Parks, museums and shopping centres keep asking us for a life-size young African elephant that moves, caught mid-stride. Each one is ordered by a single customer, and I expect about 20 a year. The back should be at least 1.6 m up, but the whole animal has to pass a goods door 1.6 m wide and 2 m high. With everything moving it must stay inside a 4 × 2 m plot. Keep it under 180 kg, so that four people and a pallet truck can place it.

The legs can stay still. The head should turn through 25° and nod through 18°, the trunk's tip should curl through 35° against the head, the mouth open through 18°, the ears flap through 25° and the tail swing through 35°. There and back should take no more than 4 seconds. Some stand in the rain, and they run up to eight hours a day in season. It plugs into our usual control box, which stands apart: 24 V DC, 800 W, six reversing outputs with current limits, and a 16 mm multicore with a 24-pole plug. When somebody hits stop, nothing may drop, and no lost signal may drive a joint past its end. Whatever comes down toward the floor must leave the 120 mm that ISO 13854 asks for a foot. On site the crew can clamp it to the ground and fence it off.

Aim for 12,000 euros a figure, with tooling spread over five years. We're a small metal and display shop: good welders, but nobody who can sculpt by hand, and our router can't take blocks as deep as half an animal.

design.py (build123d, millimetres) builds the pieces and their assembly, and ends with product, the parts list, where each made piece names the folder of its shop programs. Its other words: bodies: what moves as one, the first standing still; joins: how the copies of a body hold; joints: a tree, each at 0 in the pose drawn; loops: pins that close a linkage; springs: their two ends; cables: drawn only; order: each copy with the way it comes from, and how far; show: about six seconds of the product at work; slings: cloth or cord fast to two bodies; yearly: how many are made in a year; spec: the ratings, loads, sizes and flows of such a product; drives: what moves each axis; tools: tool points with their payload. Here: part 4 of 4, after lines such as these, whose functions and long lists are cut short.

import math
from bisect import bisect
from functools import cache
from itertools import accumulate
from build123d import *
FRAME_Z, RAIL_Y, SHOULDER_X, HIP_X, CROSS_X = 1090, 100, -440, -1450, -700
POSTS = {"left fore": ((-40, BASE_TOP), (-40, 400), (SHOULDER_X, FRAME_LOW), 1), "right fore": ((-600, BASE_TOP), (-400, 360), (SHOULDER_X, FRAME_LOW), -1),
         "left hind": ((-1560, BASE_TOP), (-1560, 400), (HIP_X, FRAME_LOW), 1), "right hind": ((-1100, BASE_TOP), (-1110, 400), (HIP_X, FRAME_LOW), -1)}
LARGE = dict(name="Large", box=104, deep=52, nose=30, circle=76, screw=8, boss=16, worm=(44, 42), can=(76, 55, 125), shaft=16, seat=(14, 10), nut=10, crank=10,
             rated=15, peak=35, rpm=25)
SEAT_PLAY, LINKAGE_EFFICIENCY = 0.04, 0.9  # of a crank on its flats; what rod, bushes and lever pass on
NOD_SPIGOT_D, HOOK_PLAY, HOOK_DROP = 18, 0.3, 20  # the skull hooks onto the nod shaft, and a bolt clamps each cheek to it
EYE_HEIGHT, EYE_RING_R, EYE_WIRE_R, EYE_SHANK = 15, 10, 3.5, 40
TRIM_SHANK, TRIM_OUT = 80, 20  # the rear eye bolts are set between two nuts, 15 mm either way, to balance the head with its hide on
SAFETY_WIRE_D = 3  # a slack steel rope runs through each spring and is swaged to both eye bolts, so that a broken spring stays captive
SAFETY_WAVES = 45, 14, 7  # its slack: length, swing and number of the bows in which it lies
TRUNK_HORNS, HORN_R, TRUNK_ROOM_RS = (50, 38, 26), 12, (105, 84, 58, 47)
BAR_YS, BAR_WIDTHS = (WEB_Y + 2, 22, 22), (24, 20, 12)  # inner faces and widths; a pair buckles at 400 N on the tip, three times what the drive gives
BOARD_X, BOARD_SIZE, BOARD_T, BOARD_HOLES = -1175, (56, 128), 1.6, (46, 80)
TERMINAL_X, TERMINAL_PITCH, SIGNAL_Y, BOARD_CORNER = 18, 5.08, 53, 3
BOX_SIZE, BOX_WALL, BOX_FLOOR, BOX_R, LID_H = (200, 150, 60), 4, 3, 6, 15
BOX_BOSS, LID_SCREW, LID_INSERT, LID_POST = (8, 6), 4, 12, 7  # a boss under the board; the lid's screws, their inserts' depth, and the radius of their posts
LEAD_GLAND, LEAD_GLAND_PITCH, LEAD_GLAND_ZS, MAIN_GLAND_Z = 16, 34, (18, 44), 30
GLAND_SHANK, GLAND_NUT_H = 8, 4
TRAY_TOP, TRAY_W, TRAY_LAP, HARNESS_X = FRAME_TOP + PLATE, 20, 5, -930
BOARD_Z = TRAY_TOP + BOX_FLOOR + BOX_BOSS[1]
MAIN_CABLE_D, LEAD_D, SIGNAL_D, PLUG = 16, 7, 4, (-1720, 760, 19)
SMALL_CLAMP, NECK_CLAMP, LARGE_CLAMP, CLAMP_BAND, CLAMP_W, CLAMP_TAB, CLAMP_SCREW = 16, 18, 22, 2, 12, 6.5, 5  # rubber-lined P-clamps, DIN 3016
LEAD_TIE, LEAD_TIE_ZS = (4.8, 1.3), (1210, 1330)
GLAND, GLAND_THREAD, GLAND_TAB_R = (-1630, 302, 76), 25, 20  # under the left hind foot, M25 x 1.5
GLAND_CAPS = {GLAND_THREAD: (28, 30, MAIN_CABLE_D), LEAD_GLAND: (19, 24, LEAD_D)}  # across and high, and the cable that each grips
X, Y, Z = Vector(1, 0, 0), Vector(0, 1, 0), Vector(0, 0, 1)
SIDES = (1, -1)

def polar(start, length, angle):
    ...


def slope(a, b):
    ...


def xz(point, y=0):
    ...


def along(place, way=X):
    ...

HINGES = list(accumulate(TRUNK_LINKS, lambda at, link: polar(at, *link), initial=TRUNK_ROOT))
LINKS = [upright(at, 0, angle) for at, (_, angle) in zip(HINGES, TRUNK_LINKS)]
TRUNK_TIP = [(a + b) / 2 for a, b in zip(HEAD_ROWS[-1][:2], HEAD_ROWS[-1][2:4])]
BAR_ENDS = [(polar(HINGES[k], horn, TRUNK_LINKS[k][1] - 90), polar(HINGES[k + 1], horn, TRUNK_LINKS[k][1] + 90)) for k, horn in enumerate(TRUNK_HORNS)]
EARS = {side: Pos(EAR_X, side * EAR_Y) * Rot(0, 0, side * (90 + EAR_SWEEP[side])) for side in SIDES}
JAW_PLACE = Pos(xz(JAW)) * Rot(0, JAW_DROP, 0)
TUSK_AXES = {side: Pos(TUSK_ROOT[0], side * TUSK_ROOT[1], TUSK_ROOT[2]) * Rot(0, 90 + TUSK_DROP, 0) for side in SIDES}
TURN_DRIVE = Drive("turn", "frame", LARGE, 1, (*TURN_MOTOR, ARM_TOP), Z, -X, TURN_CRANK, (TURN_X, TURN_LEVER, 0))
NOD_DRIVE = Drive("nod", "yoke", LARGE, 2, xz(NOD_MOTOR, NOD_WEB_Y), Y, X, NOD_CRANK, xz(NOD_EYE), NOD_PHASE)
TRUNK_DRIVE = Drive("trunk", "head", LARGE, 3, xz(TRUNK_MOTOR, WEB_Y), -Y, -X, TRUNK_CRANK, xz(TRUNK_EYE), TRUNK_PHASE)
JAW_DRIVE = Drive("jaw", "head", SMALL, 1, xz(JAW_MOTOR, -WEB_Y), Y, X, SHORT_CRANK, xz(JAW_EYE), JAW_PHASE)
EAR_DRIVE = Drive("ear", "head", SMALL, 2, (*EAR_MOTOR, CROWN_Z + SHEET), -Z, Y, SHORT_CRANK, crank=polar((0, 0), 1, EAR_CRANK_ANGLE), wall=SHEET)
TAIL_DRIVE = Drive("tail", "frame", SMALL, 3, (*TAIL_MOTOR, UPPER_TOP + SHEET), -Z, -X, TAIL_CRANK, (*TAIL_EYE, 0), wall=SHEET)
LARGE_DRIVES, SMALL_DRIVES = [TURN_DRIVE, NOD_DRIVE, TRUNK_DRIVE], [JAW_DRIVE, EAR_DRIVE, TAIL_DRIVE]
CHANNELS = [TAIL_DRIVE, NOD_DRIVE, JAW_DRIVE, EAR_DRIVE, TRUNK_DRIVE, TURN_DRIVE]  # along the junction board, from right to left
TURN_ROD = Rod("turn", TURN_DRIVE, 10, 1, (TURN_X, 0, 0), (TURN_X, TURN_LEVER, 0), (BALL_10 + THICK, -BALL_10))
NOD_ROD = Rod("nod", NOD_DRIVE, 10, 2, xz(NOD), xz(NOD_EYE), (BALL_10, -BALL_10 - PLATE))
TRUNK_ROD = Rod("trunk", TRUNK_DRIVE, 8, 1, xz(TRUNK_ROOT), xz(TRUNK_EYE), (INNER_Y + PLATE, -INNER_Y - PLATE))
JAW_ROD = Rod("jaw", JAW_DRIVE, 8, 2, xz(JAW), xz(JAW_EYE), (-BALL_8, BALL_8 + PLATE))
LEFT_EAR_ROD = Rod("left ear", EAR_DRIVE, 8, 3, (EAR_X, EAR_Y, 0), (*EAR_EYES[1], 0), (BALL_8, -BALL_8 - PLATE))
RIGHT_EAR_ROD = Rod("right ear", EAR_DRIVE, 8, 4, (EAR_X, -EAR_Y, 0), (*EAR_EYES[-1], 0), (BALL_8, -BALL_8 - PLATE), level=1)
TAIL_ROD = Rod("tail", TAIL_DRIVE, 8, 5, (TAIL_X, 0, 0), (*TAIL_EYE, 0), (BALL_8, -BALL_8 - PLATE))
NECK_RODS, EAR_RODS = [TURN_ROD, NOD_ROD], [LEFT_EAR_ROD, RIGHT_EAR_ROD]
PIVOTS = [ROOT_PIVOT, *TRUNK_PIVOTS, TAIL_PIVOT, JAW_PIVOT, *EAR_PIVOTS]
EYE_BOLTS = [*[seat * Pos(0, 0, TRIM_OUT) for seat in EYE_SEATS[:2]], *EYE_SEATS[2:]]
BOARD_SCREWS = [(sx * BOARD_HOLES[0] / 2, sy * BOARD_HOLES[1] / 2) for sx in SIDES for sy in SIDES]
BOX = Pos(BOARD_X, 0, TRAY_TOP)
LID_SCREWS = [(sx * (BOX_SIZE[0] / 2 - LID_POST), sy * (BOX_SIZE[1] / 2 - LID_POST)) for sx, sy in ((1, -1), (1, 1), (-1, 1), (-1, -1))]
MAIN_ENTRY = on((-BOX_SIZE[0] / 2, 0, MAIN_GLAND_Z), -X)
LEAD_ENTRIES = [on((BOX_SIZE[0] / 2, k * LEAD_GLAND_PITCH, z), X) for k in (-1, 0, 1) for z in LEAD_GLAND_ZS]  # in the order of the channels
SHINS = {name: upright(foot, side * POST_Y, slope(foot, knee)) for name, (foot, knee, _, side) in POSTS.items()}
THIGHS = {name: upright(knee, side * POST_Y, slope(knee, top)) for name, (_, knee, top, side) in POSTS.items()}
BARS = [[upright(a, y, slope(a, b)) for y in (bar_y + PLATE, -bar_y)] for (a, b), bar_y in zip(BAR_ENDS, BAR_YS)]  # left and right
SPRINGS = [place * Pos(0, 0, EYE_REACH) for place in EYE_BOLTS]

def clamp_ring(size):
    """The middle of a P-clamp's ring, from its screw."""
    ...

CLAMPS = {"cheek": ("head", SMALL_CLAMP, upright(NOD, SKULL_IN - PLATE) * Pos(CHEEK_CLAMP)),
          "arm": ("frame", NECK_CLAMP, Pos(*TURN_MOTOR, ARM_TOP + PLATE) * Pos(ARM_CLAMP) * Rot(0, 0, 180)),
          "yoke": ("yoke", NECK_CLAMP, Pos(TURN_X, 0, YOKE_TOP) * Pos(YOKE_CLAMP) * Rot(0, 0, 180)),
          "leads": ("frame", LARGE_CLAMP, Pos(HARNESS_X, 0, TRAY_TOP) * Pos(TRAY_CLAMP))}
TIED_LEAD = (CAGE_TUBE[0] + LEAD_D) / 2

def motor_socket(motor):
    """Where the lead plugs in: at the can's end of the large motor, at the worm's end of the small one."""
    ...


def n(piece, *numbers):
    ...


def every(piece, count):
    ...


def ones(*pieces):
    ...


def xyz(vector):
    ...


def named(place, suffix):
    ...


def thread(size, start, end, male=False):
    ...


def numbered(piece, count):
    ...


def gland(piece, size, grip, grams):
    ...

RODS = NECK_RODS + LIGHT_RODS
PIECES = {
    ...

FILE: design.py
    **{piece: {"bought": f"eye bolt M8x{length}", "material": "mild steel S235", "finish": "zinc steel", "grams": grams,
               "threads": [thread(8, (0, 0, 0), (0, 0, -length), True)]} for piece, length, grams in (("Eye bolt", EYE_SHANK, 32), ("Trim eye bolt", TRIM_SHANK, 52))},
    "Junction box": {"bought": "flanged junction box 200 x 150 x 75, IP66, with brass inserts", "material": "PC", "finish": "light grey plastic", "grams": 340,
                     "threads": [*[thread(3, (*at, BOX_FLOOR + BOX_BOSS[1]), (*at, BOX_FLOOR)) for at in BOARD_SCREWS],
                                 *[thread(LID_SCREW, (*at, BOX_SIZE[2]), (*at, BOX_SIZE[2] - LID_INSERT)) for at in LID_SCREWS]]},
    "Box lid": {"bought": "lid of the junction box, 200 x 150 x 15", "material": "PC", "finish": "light grey plastic", "grams": 145},
    "Lid gasket": {"bought": "gasket for the lid of the junction box", "material": "silicone", "finish": "white rubber", "grams": 2},
    **{piece: {"bought": f"rubber-lined P-clamp DIN 3016, {size} x {CLAMP_W}", "material": "mild steel S235", "finish": "zinc steel", "grams": grams}
       for piece, size, grams in (("Cable clamp", SMALL_CLAMP, 9), ("Neck clamp", NECK_CLAMP, 10), ("Harness clamp", LARGE_CLAMP, 11))},
    "Cable tie": {"bought": "cable tie 4.8 x 200", "material": "PA6", "finish": "black plastic", "grams": 1, "flexible": True},
    **gland("Cable gland", GLAND_THREAD, "13 to 18", (16, 3)), **gland("Lead gland", LEAD_GLAND, "4.5 to 10", (7, 1)),
    "Plug": {"bought": "keyed round plug, 12 poles of 20 A and 12 for signals, IP67, with locking nut", "material": "PA6", "finish": "black plastic", "grams": 110},
}


# ---- Copies that belong together
def motor_copies(drive):
    size, k = drive.motor["name"], drive.number
    return {"case": f"{size} gearmotor-{k}", "shaft": f"{size} gearmotor shaft-{k}", "washer": f"{size} shaft washer-{k}", "nut": f"{size} shaft nut-{k}",
            "screws": n(f"{size} motor screw", 3 * k - 2, 3 * k - 1, 3 * k), **dict(zip(("crank", "spacer", "bolt"), CRANK_SETS[drive.name]))}


def rod_copies(rod):
    size, k = f"M{rod.size}", rod.number
    bolt = "Trunk lever bolt-1" if rod is TRUNK_ROD else f"Lever bolt {size}-{k if rod in NECK_RODS else k - 1}"
    return {"rod": named(rod.name, "rod"), "bolt": bolt, "nut": f"Lever nut {size}-{k}",
            **{key: n(f"{piece} {size}", 2 * k - 1, 2 * k) for key, piece in (("ends", "Rod end"), ("balls", "Rod end ball"), ("nuts", "Rod nut"))}}


def on_lever(rod):
    copies = rod_copies(rod)
    return [copies["balls"][1], copies["bolt"], copies["nut"]]


def on_housing(drive):
    return [motor_copies(drive)["case"], *motor_copies(drive)["screws"]]


def bushes(k):
    return n("Pivot bush", 2 * k + 1, 2 * k + 2)


def pinned(k):
    return [PINS[k], *(f"{piece}-{k + 1}" for piece in ("Pin keeper", "Keeper screw", "Pin clip"))]


CRANK_SETS = {"turn": ("Turn crank-1", "Spacer 10-1", "Crank bolt M10-1"), "nod": ("Nod crank-1", "Spacer 10-2", "Crank bolt M10-2"),
              "trunk": ("Trunk crank-1", "Spacer 8-1", "Crank bolt M8-1"), "jaw": ("Short crank-1", "Spacer 8-2", "Crank bolt M8-2"),
              "ear": ("Short crank-2", "Spacer 8-3", "Ear crank bolt-1"), "tail": ("Tail crank-1", "Spacer 8-4", "Crank bolt M8-3")}
PINS = ["Jaw pin-2", *every("Trunk pin", 3), "Tail pin-1", "Jaw pin-1", *every("Ear pin", 2)]
KNUCKLES = ["Jaw knuckle-2", *every("Trunk knuckle", 3), "Tail knuckle-1", "Jaw knuckle-1", *every("Ear knuckle", 2)]
DRIVES = LARGE_DRIVES + SMALL_DRIVES
LEG_SEATS = {"left fore": "Base rail-2", "right fore": "Base rail-1", "left hind": "Base rail-2", "right hind": "Base rail-1"}
HALF_HOOPS = [every(piece, 2) for piece in numbered("Half hoop", 6)]
PLATES = [every(piece, 2) for piece in numbered("Link plate", 4)]
LINK_RINGS = [ones(f"Trunk hoop {k + 1}", f"Front hoop {k + 1}") for k in range(3)]
WEBS, UPPER_RAILS = ones("Trunk motor plate", "Jaw motor plate"), every("Upper rail", 2)
BAR_NAMES = [[f"{side} coupling bar {k + 1}" for side in ("left", "right")] for k in range(3)]
BAR_SETS = {name: [f"Coupling bar {k + 1}-{j + 1}", *n("Eye bush", 4 * k + 2 * j + 1, 4 * k + 2 * j + 2)] for k, pair in enumerate(BAR_NAMES) for j, name in enumerate(pair)}
STUD_CLIPS = [[n("Stud clip", 4 * k + end, 4 * k + end + 2) for end in (1, 2)] for k in range(3)]  # at the near and the far end of each pair of bars
CLAMP_COPIES = {name: [copy, f"Clamp screw-{k + 1}"] for k, (name, copy) in enumerate(zip(CLAMPS, ["Cable clamp-1", *every("Neck clamp", 2), "Harness clamp-1"]))}


# ---- Weldments, MIG welded: (copies, the way they come from, what each is welded to)
def hooped(k):
    """Both hoops slide onto the first plate of a link, and the second plate goes through them."""
    return [(PLATES[k][:1], Z, []), *[([hoop], along(LINKS[k]), PLATES[k][:1]) for hoop in LINK_RINGS[k]], (PLATES[k][1:], -along(LINKS[k]), LINK_RINGS[k])]


WELDMENTS = {
    "frame": [
        (["Base rail-1"], Z, []), (["Base bar-1"], Z, ["Base rail-1"]), (["Base bar-2"], Z, ["Base rail-1"]), (["Base rail-2"], Z, every("Base bar", 2)),
        (["Gland tab-1"], -X, ["Base bar-2"]),
        *[step for k, name in enumerate(POSTS) for step in (
            ([named(name, "shin")], Z, [LEG_SEATS[name]]), (n("Leg hoop", k + 1), along(SHINS[name]), [named(name, "shin")]),
            ([named(name, "thigh")], along(THIGHS[name]), [named(name, "shin")]), (n("Leg hoop", k + 5), along(THIGHS[name]), [named(name, "thigh")]))]],
    "torso": [
        (["Girdle bar-1"], Z, ones("Left fore thigh", "Right fore thigh")), (["Girdle bar-2"], Z, ones("Left hind thigh", "Right hind thigh")),
        (every("Lower rail", 2), Z, every("Girdle bar", 2)), (["Lower cross-1"], Z, every("Lower rail", 2)),
        (every("Neck arm", 2), Z, ["Girdle bar-1", "Lower cross-1"]),
        (n("Arm sleeve", 1, 3), Z, ["Neck arm-1"]), (n("Arm sleeve", 2, 4), Z, ["Neck arm-2"]),
        (["Bearing plate-1"], Z, every("Neck arm", 2)), (["Bearing plate-2"], X, every("Neck arm", 2)), (["Turn motor plate-1"], Z, every("Neck arm", 2)),
        (every("Board tray", 3), Z, every("Lower rail", 2)),
        (["Upright-1"], Z, ["Lower rail-1"]), (["Upright-2"], Z, ["Lower rail-2"]), (n("Upright", 3, 4), Z, ["Girdle bar-2"]),
        (["Upper rail-1"], Z, n("Upright", 1, 3)), (["Upper rail-2"], Z, n("Upright", 2, 4)), (every("Upper cross", 2), Z, UPPER_RAILS),
        (["Tail deck-1"], Z, UPPER_RAILS), (["Tail stub-1"], -X, ["Tail deck-1"]), (["Tail lug-1"], -X, ["Tail stub-1"]),
        (ones(*numbered("Hoop stay", 4)), Y, every("Lower rail", 2)), (["Hoop stay 5-1"], Y, every("Neck arm", 2)),
        (ones(*numbered("Hoop prop", 3)), Z, UPPER_RAILS), (["Hoop prop 4-1"], Z, ["Tail deck-1"]),
        *[([lower], -Z, stay) for (_, lower), stay in zip(HALF_HOOPS, [*[[f"Hoop stay {k}-1"] for k in (5, 1, 2, 3, 4)], []])],
        *[([upper], Z, [lower, *props]) for (upper, lower), props in zip(HALF_HOOPS, [[], [], *[[f"Hoop prop {k + 1}-1"] for k in range(4)]])],
        (every("Shoulder prop", 2), Z, ones("Girdle bar", "Half hoop 2")),
        (["Back stringer-1"], Z, [upper for upper, _ in HALF_HOOPS]), (["Belly stringer-1"], -Z, [lower for _, lower in HALF_HOOPS]),
        *[step for j, side in enumerate(SIDES) for step in ((n("Side stringer", 3 * j + 1), side * Y, [lower for _, lower in HALF_HOOPS]),
                                                            (n("Side stringer", 3 * j + 2, 3 * j + 3), side * Y, [upper for upper, _ in HALF_HOOPS]))]],
    "yoke": [(["Yoke plate-1"], Z, []), (["Yoke spine-1"], Z, ["Yoke plate-1"]), (["Turn shaft-1"], -Z, ones("Yoke plate", "Yoke spine")),
             (["Yoke web-1"], Z, ["Yoke plate-1"]), (["Mast-1"], Y, ["Yoke plate-1", "Yoke web-1"]), (["Spring arm-1"], Z, ["Mast-1"]),
             (["Spring beam-1"], Z, ["Spring arm-1"]), (n("Eye sleeve", 1, 2), X, ["Spring beam-1"])],
    "head": [(["Skull cross-1"], Z, []), (WEBS, X, ["Skull cross-1"]), (["Skull front-1"], Y, WEBS), (["Wide stud-1"], -Y, WEBS),
             (every("Skull rail", 2), Z, ones("Skull cross", "Skull front")),
             *[step for k, side in zip((1, 2), SIDES) for step in (
                 (n("Skull cheek", k), Z, n("Skull rail", k)), (n("Ear lug", k), Z, n("Skull rail", k)),
                 (n("Tusk plate", k), side * Y, ["Skull front-1", f"Skull rail-{k}"]), (n("Tusk socket", k), side * Y, n("Tusk plate", k)))],
             (every("Skull brace", 2), Z, ["Skull front-1"]), (["Spring bar-1"], Z, every("Skull cheek", 2)), (["Nod lever-1"], -X, ["Spring bar-1"]),
             (n("Eye sleeve", 3, 4), -X, ["Spring bar-1"]),
             (ones("Head bow 1", "Head bow 2"), Z, every("Skull rail", 2)), (["Crown plate-1"], -X, every("Skull cheek", 2) + every("Skull brace", 2))],
    "trunk 1": [*hooped(0), (KNUCKLES[:2], -Y, PLATES[0]), (["Narrow stud-1"], -Y, PLATES[0])],
    "trunk 2": [*hooped(1), (["Wide stud-2", "Narrow stud-3"], -Y, PLATES[1])],
    "trunk 3": [*hooped(2), (KNUCKLES[2:4], -Y, PLATES[2]), (["Narrow stud-2"], -Y, PLATES[2])],
    "trunk 4": [(PLATES[3][:1], Z, []), (every("Link tie", 2), Y, PLATES[3][:1]), (PLATES[3][1:], Y, every("Link tie", 2)), (["Narrow stud-4"], -Y, PLATES[3])],
    "tail": [([KNUCKLES[4]], Z, []), (["Tail lever-1"], Z, [KNUCKLES[4]]), (["Tail core-1"], -X, [KNUCKLES[4]])],
    "jaw": [([KNUCKLES[5]], Z, []), (["Jaw lever-1"], Y, [KNUCKLES[5]]), (["Jaw frame-1"], along(JAW_PLACE), [KNUCKLES[5]])],
    **{f"{name} ear": [([KNUCKLES[5 + k]], Z, []), (n("Ear lever", k), Z, [KNUCKLES[5 + k]]), (n("Ear loop", k), along(EARS[side]), [KNUCKLES[5 + k]])]
       for name, k, side in (("left", 1, 1), ("right", 2, -1))},
}
KNUCKLED = {"trunk 1": (0, 1), "trunk 3": (2, 3), "tail": (4,), "jaw": (5,), "left ear": (6,), "right ear": (7,)}  # the pivots whose bushes each body carries

# ---- Foam, glued on: (copy, the way it comes from, what it is glued to). There is no hatch: for service a seam is slit, and sealed again.
REAR_COVERS = ones("Left hind quarter", "Right hind quarter", "Left tail", "Right tail")  # these go on last, once the head is trimmed
COVERS = {
    "frame": [("Belly-1", -Z, ["Belly stringer-1"]), ("Chest-1", -Z, ["Belly stringer-1", "Belly-1"]),
              *[(named(name, "inner"), -POSTS[name][3] * Y, ["Chest-1" if "fore" in name else "Belly-1"]) for name in POSTS],
              *[(named(name, "quarter"), POSTS[name][3] * Y, [f"Side stringer-{2 if 'left' in name else 5}", named(name, "inner"), *ones(*neighbours)])
                for name, neighbours in zip(POSTS, (["Chest"], ["Chest", "Left fore quarter"], ["Belly", "Left fore quarter"],
                                                    ["Belly", "Right fore quarter", "Left hind quarter"]))]],
    "jaw": [("Lower lip-1", -along(JAW_PLACE, Z), ["Jaw frame-1"]), ("Tongue-1", along(JAW_PLACE, Z), ["Jaw frame-1", "Lower lip-1"])],
    "head": [("Left head-1", Y, ["Head bow 1-1", "Head bow 2-1"]), ("Right head-1", -Y, ["Head bow 1-1", "Head bow 2-1", "Left head-1"]),
             *[step for k, side, half in ((1, 1, "Left head-1"), (2, -1, "Right head-1")) for step in (
                 (f"Tusk rod-{k}", along(TUSK_AXES[side], Z), [f"Tusk socket-{k}"]), (f"Tusk-{k}", along(TUSK_AXES[side], Z), [f"Tusk rod-{k}"]),
                 (f"Eye-{k}", side * Y, [half]))]],
    **{f"trunk {k + 1}": [(f"Left trunk {k + 1}-1", Y, LINK_RINGS[k] if k < 3 else PLATES[3][1:]),
                          (f"Right trunk {k + 1}-1", -Y, [*(LINK_RINGS[k] if k < 3 else PLATES[3][:1]), f"Left trunk {k + 1}-1"])] for k in range(4)},
    **{f"{name} ear": [(named(name, "ear back"), side * along(EARS[side], Y), [f"Ear loop-{k}"]),
                       (named(name, "ear front"), -side * along(EARS[side], Y), [f"Ear loop-{k}", named(name, "ear back")])]
       for name, k, side in (("left", 1, 1), ("right", 2, -1))},
    "tail": [("Left tail-1", Y, ["Tail core-1"]), ("Right tail-1", -Y, ["Tail core-1", "Left tail-1"])],
}


def halves(piece):
    return ones(f"Left {piece}", f"Right {piece}")


# ---- Skins, each glued to two bodies: (copy, the body that most of it lies on, the other, what it is glued to)
TRUNK_BODIES = ["head", *(f"trunk {k + 1}" for k in range(4))]
SKINS = [("Neck skin-1", "frame", "head", halves("fore quarter") + halves("head")), ("Tail skin-1", "frame", "tail", halves("hind quarter") + halves("tail")),
         *[(f"Trunk skin {k + 1}-1", a, b, halves(a) + halves(b)) for k, (a, b) in enumerate(zip(TRUNK_BODIES[1:], TRUNK_BODIES))],
         ("Throat skin-1", "head", "jaw", [*halves("head"), "Jaw frame-1"]),
         *[(named(name, "ear skin"), f"{name} ear", "head", [named(name, part) for part in ("ear front", "ear back", "head")]) for name in ("left", "right")]]

# ---- Bodies
FITTINGS = {
    "frame": [],
    "yoke": [*every("Flange bearing ring", 2), *n("Set screw", 1, 2), *every("Pillow block", 2), *every("Pillow bolt", 4), *every("Pillow nut", 4),
             *every("Washer M10", 4), *CLAMP_COPIES["yoke"], *every("Trim eye bolt", 2), *every("Trim nut", 2), *n("Eye bolt nut", 1, 2), *every("Balance spring", 2),
             *on_housing(NOD_DRIVE), *on_lever(TURN_ROD)],
    "head": ["Nod shaft-1", "Nod shim-1", *every("Pillow block ring", 2), *n("Set screw", 3, 4), *every("Nod washer", 2), *every("Nod bolt", 2), *every("Eye bolt", 2),
             *n("Eye bolt nut", 3, 4), *on_housing(TRUNK_DRIVE), *on_housing(JAW_DRIVE), *on_housing(EAR_DRIVE), *on_lever(NOD_ROD),
             *pinned(0), *pinned(5), *pinned(6), *pinned(7), *STUD_CLIPS[0][0], *CLAMP_COPIES["cheek"]],
    "trunk 1": [*on_lever(TRUNK_ROD), *STUD_CLIPS[1][0]],
    "trunk 2": [*pinned(1), *pinned(2), *STUD_CLIPS[0][1], *STUD_CLIPS[2][0]],
    "trunk 3": STUD_CLIPS[1][1],
    "trunk 4": [*pinned(3), *STUD_CLIPS[2][1]],
    "tail": on_lever(TAIL_ROD), "jaw": on_lever(JAW_ROD), "left ear": on_lever(LEFT_EAR_ROD), "right ear": on_lever(RIGHT_EAR_ROD),
}
BODIES = {
    **{body: [*(copy for copies, _, _ in steps for copy in copies), *(copy for k in KNUCKLED.get(body, ()) for copy in bushes(k)), *FITTINGS[body],
              *(copy for copy, _, _ in COVERS.get(body, ())), *(copy for copy, first, _, _ in SKINS if first == body)]
       for body, steps in WELDMENTS.items() if body in FITTINGS},
    **{f"{drive.name} crank": [*(motor_copies(drive)[key] for key in ("shaft", "crank", "washer", "nut", "spacer", "bolt")),
                               *(rod_copies(rod)["balls"][0] for rod in RODS if rod.drive is drive), *every("Washer M8", 2) * (drive is EAR_DRIVE)]
       for drive in DRIVES},
    **{f"{rod.name} rod": [rod_copies(rod)["rod"], *rod_copies(rod)["ends"], *rod_copies(rod)["nuts"]] for rod in RODS},
    **BAR_SETS,
}
# Every screw and nut without a nylon insert or a jam nut is set with medium thread locker, which is not listed as a join
JOINS = [
    *[[copy, other, "weld"] for steps in WELDMENTS.values() for copies, _, others in steps for copy in copies for other in others],
    *[[copy, KNUCKLES[k], "press"] for k in range(len(PIVOTS)) for copy in bushes(k)],
    *[[copy, bar, "press"] for bar, *eyes in BAR_SETS.values() for copy in eyes],
    *[[copy, "Upright-4", "tie"] for copy in every("Cable tie", 2)],
    *[[copy, other, "glue"] for steps in COVERS.values() for copy, _, others in steps for other in others],
    *[[copy, other, "glue"] for copy, _, _, others in SKINS for other in others],
]


# ---- Joints. Each crank turns all round, and its throw sets the range of the joint that it rocks.
def hinge(name, parent, body, at, axis, swing=None):
    return {"name": name, "type": "hinge", "on": parent, "moves": body, "at": xyz(at), "axis": xyz(axis), **({"range": swing} if swing else {})}


def curled(k, turn):
    """How far coupling bar k turns the next link when its own link turns by so much."""
    (first, second), horn, ahead = BAR_ENDS[k], TRUNK_HORNS[k], HINGES[k + 1]
    start = polar(HINGES[k], horn, slope(HINGES[k], first) - turn)
    span = math.dist(start, ahead)
    opening = math.degrees(math.acos((horn ** 2 + span ** 2 - math.dist(first, second) ** 2) / (2 * horn * span)))
    return math.trunc(100 * math.remainder(slope(ahead, start) - opening - slope(ahead, second), 360)) / 100


# Each rod's joint: its name, the body that it is on, the body that it moves, its axis.
AXES = {TURN_ROD: ("neck turn", "frame", "yoke", Z), NOD_ROD: ("head nod", "yoke", "head", -Y), TRUNK_ROD: ("trunk lift", "head", "trunk 1", -Y),
        JAW_ROD: ("jaw", "head", "jaw", Y), LEFT_EAR_ROD: ("left ear", "head", "left ear", Z), RIGHT_EAR_ROD: ("right ear", "head", "right ear", -Z),
        TAIL_ROD: ("tail", "frame", "tail", Z)}
CURLS = list(accumulate(range(3), lambda swing, k: [curled(k, turn) for turn in swing], initial=TRUNK_ROD.swing(-Y)))
JOINTS = [
    *[hinge(name, parent, body, rod.pivot, axis, rod.swing(axis, 0 if rod is RIGHT_EAR_ROD else 0.15)) for rod, (name, parent, body, axis) in AXES.items()],
    *[hinge(f"trunk curl {k}", TRUNK_BODIES[k], TRUNK_BODIES[k + 1], xz(HINGES[k]), -Y, CURLS[k]) for k in (1, 2, 3)],
    *[hinge(f"{drive.name} crank", drive.body, f"{drive.name} crank", drive.at, drive.axis) for drive in DRIVES],
    *[hinge(f"{rod.name} rod", f"{rod.drive.name} crank", f"{rod.name} rod", rod.pin, rod.drive.axis) for rod in RODS],
    *[hinge(name, TRUNK_BODIES[k], name, xz(BAR_ENDS[k][0], side * BAR_YS[k]), Y) for k in range(3) for name, side in zip(BAR_NAMES[k], SIDES)],
]
LOOPS = [*[{"between": [f"{rod.name} rod", AXES[rod][2]], "at": xyz(rod.eye), "axis": xyz(rod.drive.axis)} for rod in RODS],
         *[{"between": [name, TRUNK_BODIES[k + 2]], "at": xyz(xz(BAR_ENDS[k][1], side * BAR_YS[k])), "axis": xyz(Y)}
           for k in range(3) for name, side in zip(BAR_NAMES[k], SIDES)]]


def rating(rod):
    """What the motor gives at the joint at mid-stroke, where the linkage is weakest; the worm holds the pose without power."""
    motor, ratio, copies = rod.drive.motor, rod.lever.length / rod.drive.throw, motor_copies(rod.drive)
    gain = ratio * LINKAGE_EFFICIENCY / sum(other.drive is rod.drive for other in RODS)  # the two ears share a motor
    return {"joint": AXES[rod][0], "by": [copies["case"], copies["shaft"]], "rated": int(motor["rated"] * gain), "peak": int(motor["peak"] * gain),
            "speed": round(6 * motor["rpm"] / ratio)}

# ---- Order of assembly
def put(copies, way=Z, travel=60, **more):
    return {"put": copies, "from": xyz(way), "travel": travel, **more}


def led(copies, *moves):
    return {"put": copies, "path": [xyz(move) for move in moves]}


def welded(body):
    return [put(copies, way, 900) for copies, way, _ in WELDMENTS[body]]


def bushed(body):
    pressed = [put([copy], way * PIVOTS[k].axis) for k in KNUCKLED.get(body, ()) for copy, way in zip(bushes(k), SIDES)]
    return {"group": body, "steps": welded(body) + pressed}


def pinning(k):
    (pin, keeper, screw, clip), axis, tail = pinned(k), PIVOTS[k].axis, PIVOTS[k].tail
    return [put([pin], -axis, 400), led([keeper], 4 * tail, -100 * axis), put([screw], -axis), put([clip], -tail)]


def boxing():
    """The box gets its glands and its board on the bench; the lid goes on once the cables are in."""
    glands = [(["Cable gland-2"], ["Cable gland nut-1"], -X), (every("Lead gland", len(CHANNELS)), every("Lead gland nut", len(CHANNELS)), X)]
    steps = [put(["Junction box-1"]), *[step for copies, nuts, out in glands for step in (put(copies, out), led(nuts, -10 * out, 100 * Z))],
             put(["Junction board-1"]), put(every("Board screw", 4))]
    return [{"group": "junction box", "steps": steps}, led(["@junction box"], 120 * Z, 1400 * X), put(every("Box screw", 4)),
            {"group": "lid", "steps": [put(["Box lid-1"]), put(["Lid gasket-1"], -Z)]}, led(["@lid"], 60 * Z, 1400 * X), put(every("Lid screw", 4))]


def covering(rear):
    return [put([copy], way, 900) for steps in COVERS.values() for copy, way, _ in steps if (copy in REAR_COVERS) == rear]


def mounting(drive, moves, out):
    """A motor comes by moves; its screws, crank, spacer and rods come by the moves out, and last along its shaft."""
    copies, lift = motor_copies(drive), 25 * drive.axis
    steps = [led([copies["case"], copies["shaft"]], *moves), led(copies["screws"], lift, *out),
             *[led([copies[key]], lift, *out) for key in ("crank", "washer", "nut", "spacer")]]
    for rod in (rod for rod in RODS if rod.drive is drive):
        steps += [rod_group(rod), led([f"@{rod.name} rod"], lift, *ROD_WAYS.get(rod, out))]
        steps += [led(n("Washer M8", rod.number - 2), lift, *out)] if rod in EAR_RODS else []
    return [*steps, led([copies["bolt"]], 2 * lift, *out)]


def rod_group(rod):
    copies, way = rod_copies(rod), along(rod.ends[0])
    ends = [step for k, sense in enumerate((-1, 1)) for step in (put([copies["nuts"][k]], sense * way), put([copies["ends"][k], copies["balls"][k]], sense * way))]
    return {"group": f"{rod.name} rod", "steps": [put([copies["rod"]]), *ends]}


def linking(rod, out):
    """The nut is held in place from the way out, and the bolt goes through rod end and lever into it."""
    copies = rod_copies(rod)
    return [put([copies["nut"]], out, 300), led([copies["bolt"]], 50 * rod.head_way, 300 * out)]


def trunk_link(k):
    """Link k goes on with the bars before it held off their stud; then the next two bars are threaded through its hoop."""
    held = {"aside": {copy: [0, side * BAR_LIFT, 0] for name, side in zip(BAR_NAMES[k - 1], SIDES) for copy in BAR_SETS[name]}} if k else {}
    steps = [bushed(f"trunk {k + 1}"), put([f"@trunk {k + 1}"], along(LINKS[k]), 400, **held), *pinning(k)]
    if k:
        steps.append(put([*STUD_CLIPS[k - 1][0], *STUD_CLIPS[k - 1][1]], -X))
    if k < 3:
        for name, side, place in zip(BAR_NAMES[k], SIDES, BARS[k]):
            bar, *eyes = BAR_SETS[name]
            steps += [{"group": name, "steps": [put([bar]), put(eyes, -side * Y)]}, led([f"@{name}"], side * BAR_LIFT * Y, 400 * along(place))]
    return steps


def clamping(name):
    return [put([copy], along(CLAMPS[name][2], Z), 25) for copy in CLAMP_COPIES[name]]


BAR_LIFT = 11  # frees a coupling bar from its studs
ROD_WAYS = {JAW_ROD: (80 * Z, 500 * X), **{rod: (20 * X - 15 * Y, -700 * along(rod.ends[0])) for rod in EAR_RODS}}
ORDER = [
    *welded("frame"), {"group": "torso", "steps": welded("torso")}, put(["@torso"], Z, 500),
    *mounting(TURN_DRIVE, (-110 * Z, 600 * Y), (-90 * Y, 800 * X)), *mounting(TAIL_DRIVE, (40 * Z, -500 * X), (-36 * Z, -500 * X)),
    *boxing(), *clamping("leads"), *clamping("arm"), {"put": every("Cable tie", 2), "in_place": "tied"},
    *[put([f"Flange bearing-{k}", f"Flange bearing ring-{k}"], X, 300) for k in (1, 2)],
    put(every("Flange bolt", 4), Z, 110), put(every("Flange nut", 4), -Z),
    {"group": "nod bearings", "steps": [put(["Nod shaft-1"]), *[put([f"Pillow block-{k}", f"Pillow block ring-{k}"], side * Y) for k, side in zip((1, 2), SIDES)]]},
    {"group": "yoke", "steps": welded("yoke") + clamping("yoke")}, led(["@yoke"], 135 * Z, 150 * X, -60 * Z, 700 * X), put(n("Set screw", 1, 2), X), *linking(TURN_ROD, X),
    *mounting(NOD_DRIVE, (-80 * Y, 900 * X), (900 * X,)),
    put(["@nod bearings"]), put(every("Washer M10", 4)), put(every("Pillow bolt", 4)), put(every("Pillow nut", 4), -Z, 20),
    put(["Set screw-3"], X), put(["Set screw-4"], -X),
    *[{"group": f"trim bolt {k}", "steps": [put(n("Trim eye bolt", k)), put(n("Trim nut", k), -X, 100)]} for k in (1, 2)],
    put(["@trim bolt 1"], X, 700), put(["@trim bolt 2"], X, 700), led(n("Eye bolt nut", 1, 2), -40 * X, 50 * Z, 900 * X),
    put(every("Balance spring", 2), X, 600),  # hung slack on the yoke, and drawn onto the skull with a spring hook once the head is on
    {"group": "head", "steps": [*welded("head"), *clamping("cheek"), put(every("Eye bolt", 2), -X), put(n("Eye bolt nut", 3, 4), X)]},
    led(["@head"], HOOK_DROP * Z, 300 * X), put(["Nod shim-1"]),
    *[put(n(piece, k), side * Y) for k, side in zip((1, 2), SIDES) for piece in ("Nod washer", "Nod bolt")], *linking(NOD_ROD, X),
    *mounting(JAW_DRIVE, (-300 * Y,), (300 * Y,)), *mounting(TRUNK_DRIVE, (300 * Y,), (500 * X,)), *mounting(EAR_DRIVE, (40 * Z, -400 * X), (400 * Y,)),
    bushed("jaw"), put(["@jaw"], -Z, 300), *pinning(5), *linking(JAW_ROD, X),
    *[step for k in range(4) for step in trunk_link(k)], *linking(TRUNK_ROD, X),
    *[step for name, k, side, rod in (("left ear", 6, 1, LEFT_EAR_ROD), ("right ear", 7, -1, RIGHT_EAR_ROD))
      for step in (bushed(name), put([f"@{name}"], side * Y, 300), *pinning(k), *linking(rod, -X))],
    bushed("tail"), put(["@tail"], -X, 300), *pinning(4), *linking(TAIL_ROD, Y),
    put(ones("Cable gland", "Plug")),
    {"put": ["Tail skin-1"], "in_place": "threaded"}, {"put": ["Throat skin-1"], "in_place": "threaded"},  # over the tail's core and the jaw frame
    *covering(rear=False),
    {"put": ["Neck skin-1"], "in_place": "wound"},  # slit under the throat, and lapped there but for a weep hole
    {"put": ones("Left ear skin", "Right ear skin"), "in_place": "wound"},  # slit under the root, and lapped there
    *[put([f"Trunk skin {k + 1}-1"], along(LINKS[k]), 900) for k in range(4)],
    # The head now has its whole weight. The trim nuts lie 70 to 100 mm inside the open waist: the springs are trimmed and locked there, and only then is the body closed.
    *covering(rear=True),
]


# ---- Cables
def cable(d, first, last, *points, finish="black rubber"):
    """points: (body, x, y, z), and the way it runs there if it is held; first and last: the way it runs at its ends."""
    places = [Vector(point[1:4]) for point in points]
    ways = [first, *(((b - a).normalized() + (c - b).normalized()).normalized() for a, b, c in zip(places, places[1:], places[2:])), last]
    return {"d": d, "finish": finish, "through": [[point[0], xyz(at), xyz(point[4] if point[4:] else way)] for point, at, way in zip(points, places, ways)]}


def clamped(name, k=0, count=1):
    """Where cable k of a bundle passes a clamp."""
    body, size, place = CLAMPS[name]
    spread = (LEAD_D + 0.1) / 2 / math.sin(math.pi / count) if count > 1 else 0
    return body, *((place * Pos(clamp_ring(size))).position + Vector(0, *polar((0, 0), spread, 360 * k / count))), X


def entering(place, size):
    """Where a cable enters and leaves a gland of the junction box, on its way forward."""
    ends = [(BOX * place * Pos(0, 0, z)).position for z in (-GLAND_SHANK, GLAND_CAPS[size][1])]
    return [("frame", *end, X) for end in sorted(ends, key=lambda end: end.X)]


def lead(drive, *points):
    k, socket = CHANNELS.index(drive), (drive.case * Pos(motor_socket(drive.motor))).position
    plug_way = along(drive.case) * (-1 if drive.motor is LARGE else 1)
    return cable(LEAD_D, X, plug_way, ("frame", BOARD_X + TERMINAL_X + 5, (k - 2.5) * 2 * TERMINAL_PITCH, TERMINAL_Z), *entering(LEAD_ENTRIES[k], LEAD_GLAND),
                 clamped("leads", BUNDLE.index(drive), len(BUNDLE)), *points, (drive.body, *socket))


def signals(way, side):
    """Inside the box, the cores of three park switches leave the others at a gland's mouth, for their terminals at one end of the board."""
    gland = LEAD_ENTRIES[2 + 2 * side] if way > 0 else MAIN_ENTRY
    return cable(SIGNAL_D, -way * X, -way * X, ("frame", *(BOX * gland * Pos(0, 0, -GLAND_SHANK)).position),
                 ("frame", BOARD_X + way * (TERMINAL_X + 4), side * SIGNAL_Y, TERMINAL_Z))


def safety_wire(k):
    """From eye to eye, under the hooks and through the coils of spring k, where it lies in waves: slack for the whole nod, with the trim drawn up."""
    reach, drop = polar((0, 0), EYE_RING_R + EYE_WIRE_R, -45)
    rear, front = ((place * Pos(0, 0, EYE_HEIGHT + reach)).position + drop * Z for place in (EYE_BOLTS[k], EYE_BOLTS[k + 2]))
    pitch, swing, count = SAFETY_WAVES
    waves = [("yoke", *(rear + Vector(j * pitch, (-1) ** j * swing, 0)), X) for j in range(1, count + 1)]
    return cable(SAFETY_WIRE_D, X, X, ("yoke", *rear), *waves, ("head", *front), finish="steel")


def to_yoke(k):
    """From the torso onto the yoke, with a slack bow across the turn axis."""
    def beside(x, y, z):
        return "frame", x, *polar((y, z), 0.75 * LEAD_D, 90 * k)

    return [beside(-780, 45, 1166), clamped("arm", k, 4), beside(-520, 78, 1200), beside(-440, 92, 1272), beside(-360, 66, 1250), clamped("yoke", k, 4)]


def to_head(k):
    """On into the head, with a slack bow across the nod axis."""
    def beside(body, x, y, z):
        return body, x, *polar((y, z), 0.6 * LEAD_D, 120 * k)

    return [*to_yoke(HEAD_LEADS[k]), beside("yoke", -226, 50, 1268), beside("head", -195, 76, 1335), clamped("cheek", k, 3)]


TERMINAL_Z = BOARD_Z + BOARD_T + 5
BUNDLE = [TURN_DRIVE, TRUNK_DRIVE, EAR_DRIVE, TAIL_DRIVE, NOD_DRIVE, JAW_DRIVE]  # round the harness clamp
HEAD_LEADS, NOD_LEAD = (0, 1, 3), 2  # their places round the two neck clamps
# The control box stands apart and is left out. Its one rail is 24 V DC, 33 A, from an 800 W supply on 110 or 220 V mains behind a 30 mA residual current device.
# The rail feeds six reversing H-bridge drivers, which start one after another. Each limits its current, and has a slow fuse of its own:
#   three large motors: 5 A rated, limit 10 A, fuse 6.3 A; three small motors: 1.9 A rated, limit 3.5 A, fuse 2.5 A.
# All six at rated load draw 21 A, and 31 A with two large ones at their limit; all six stalled take 450 W. Plug, terminals, tracks and cores bear 15 A or more.
# A driver that stays at its limit for 0.3 s backs off a quarter turn and stops the show. A thermal cut-out in each motor opens at 110 C.
# A park switch in each gearbox closes once a turn, onto an input of the sequencer, which times the strokes from it and parks the crank; there are no encoders.
# A latching stop button drops the contactor ahead of all six drivers; the worms then hold the pose, so there are no brakes. A key switch jogs any motor either way.
# The infrared sensor and the speaker plug into the box. Each motor has two 1.5 mm2 cores, and its park switch two of 0.25 mm2, by main cable, junction board and lead.
CABLES = [
    cable(MAIN_CABLE_D, -Y, X, ("frame", *PLUG), ("frame", -1700, 560, 9), ("frame", GLAND[0], GLAND[1] + 60, 9, -Y),
          *[("frame", *GLAND[:2], GLAND[2] + z, Z) for z in (-8, 34)], ("frame", -1604, 295, 270), ("frame", -1580, 290, 520), ("frame", -1520, 292, 940, Z),
          ("frame", -1508, 240, 1050), ("frame", -1500, 110, 1125), ("frame", -1420, 14, 1145), *entering(MAIN_ENTRY, GLAND_THREAD),
          ("frame", BOARD_X - TERMINAL_X - 5, 0, TERMINAL_Z + 4)),
    lead(TAIL_DRIVE, ("frame", -872, -52, 1126, -Y), *[("frame", x, -RAIL_Y, TRAY_TOP + LEAD_D, -X) for x in (HARNESS_X, -1360)],
         *[("frame", HIP_X + TIED_LEAD, -RAIL_Y, z, Z) for z in LEAD_TIE_ZS], ("frame", -1415, -55, 1420), ("frame", -1460, -30, 1466)),
    lead(NOD_DRIVE, *to_yoke(NOD_LEAD), ("yoke", -232, 24, 1262), ("yoke", -226, -30, 1310), ("yoke", -238, -78, 1372)),
    lead(JAW_DRIVE, *to_head(2), ("head", -85, 55, 1328), ("head", -105, -25, 1345), ("head", -92, -68, 1351)),
    lead(EAR_DRIVE, *to_head(1), ("head", -70, 60, 1365), ("head", -50, 10, 1440), ("head", -25, -10, 1520), ("head", 40, -70, 1562), ("head", 115, -95, 1558)),
    lead(TRUNK_DRIVE, *to_head(0)),
    lead(TURN_DRIVE, ("frame", -865, 75, 1135), ("frame", -835, 195, 1115)),
    *[signals(way, side) for way in SIDES for side in SIDES],
    *[safety_wire(k) for k in range(2)],
]


def stroke(*ends):
    return {"move": {AXES[rod][0]: rod.swing(AXES[rod][3], 0.25)[end] for rod, end in zip(DRIVEN, ends)}, "seconds": 1.5}


DRIVEN = [rod for rod in AXES if rod is not RIGHT_EAR_ROD]

product = {
    "name": "Animatronic elephant",
    "yearly": 20,
    "pieces": PIECES,
    "bodies": BODIES,
    "joins": JOINS,
    "joints": JOINTS,
    "loops": LOOPS,
    "drives": [rating(rod) for rod in DRIVEN],
    "tools": [{"on": "Left trunk 4-1", "at": xyz(xz(TRUNK_TIP)), "payload_kg": 0}],  # the trunk's tip carries nothing
    "springs": [{"copy": f"Balance spring-{k + 1}", "from": ["yoke", xyz(SPRINGS[k].position)], "to": ["head", xyz(SPRINGS[k + 2].position)]} for k in range(2)],
    "slings": [[copy, a, b] for copy, a, b, _ in SKINS],
    "cables": CABLES,
    "order": ORDER,
    "show": [*[stroke(0, 1, 1, 1, 0, 1), stroke(1, 0, 0, 0, 1, 0)] * 2, {"move": {AXES[rod][0]: 0 for rod in DRIVEN}, "seconds": 1}],
    "spec": {"grams": 140000, "volts": 24, "watts": 800},
}
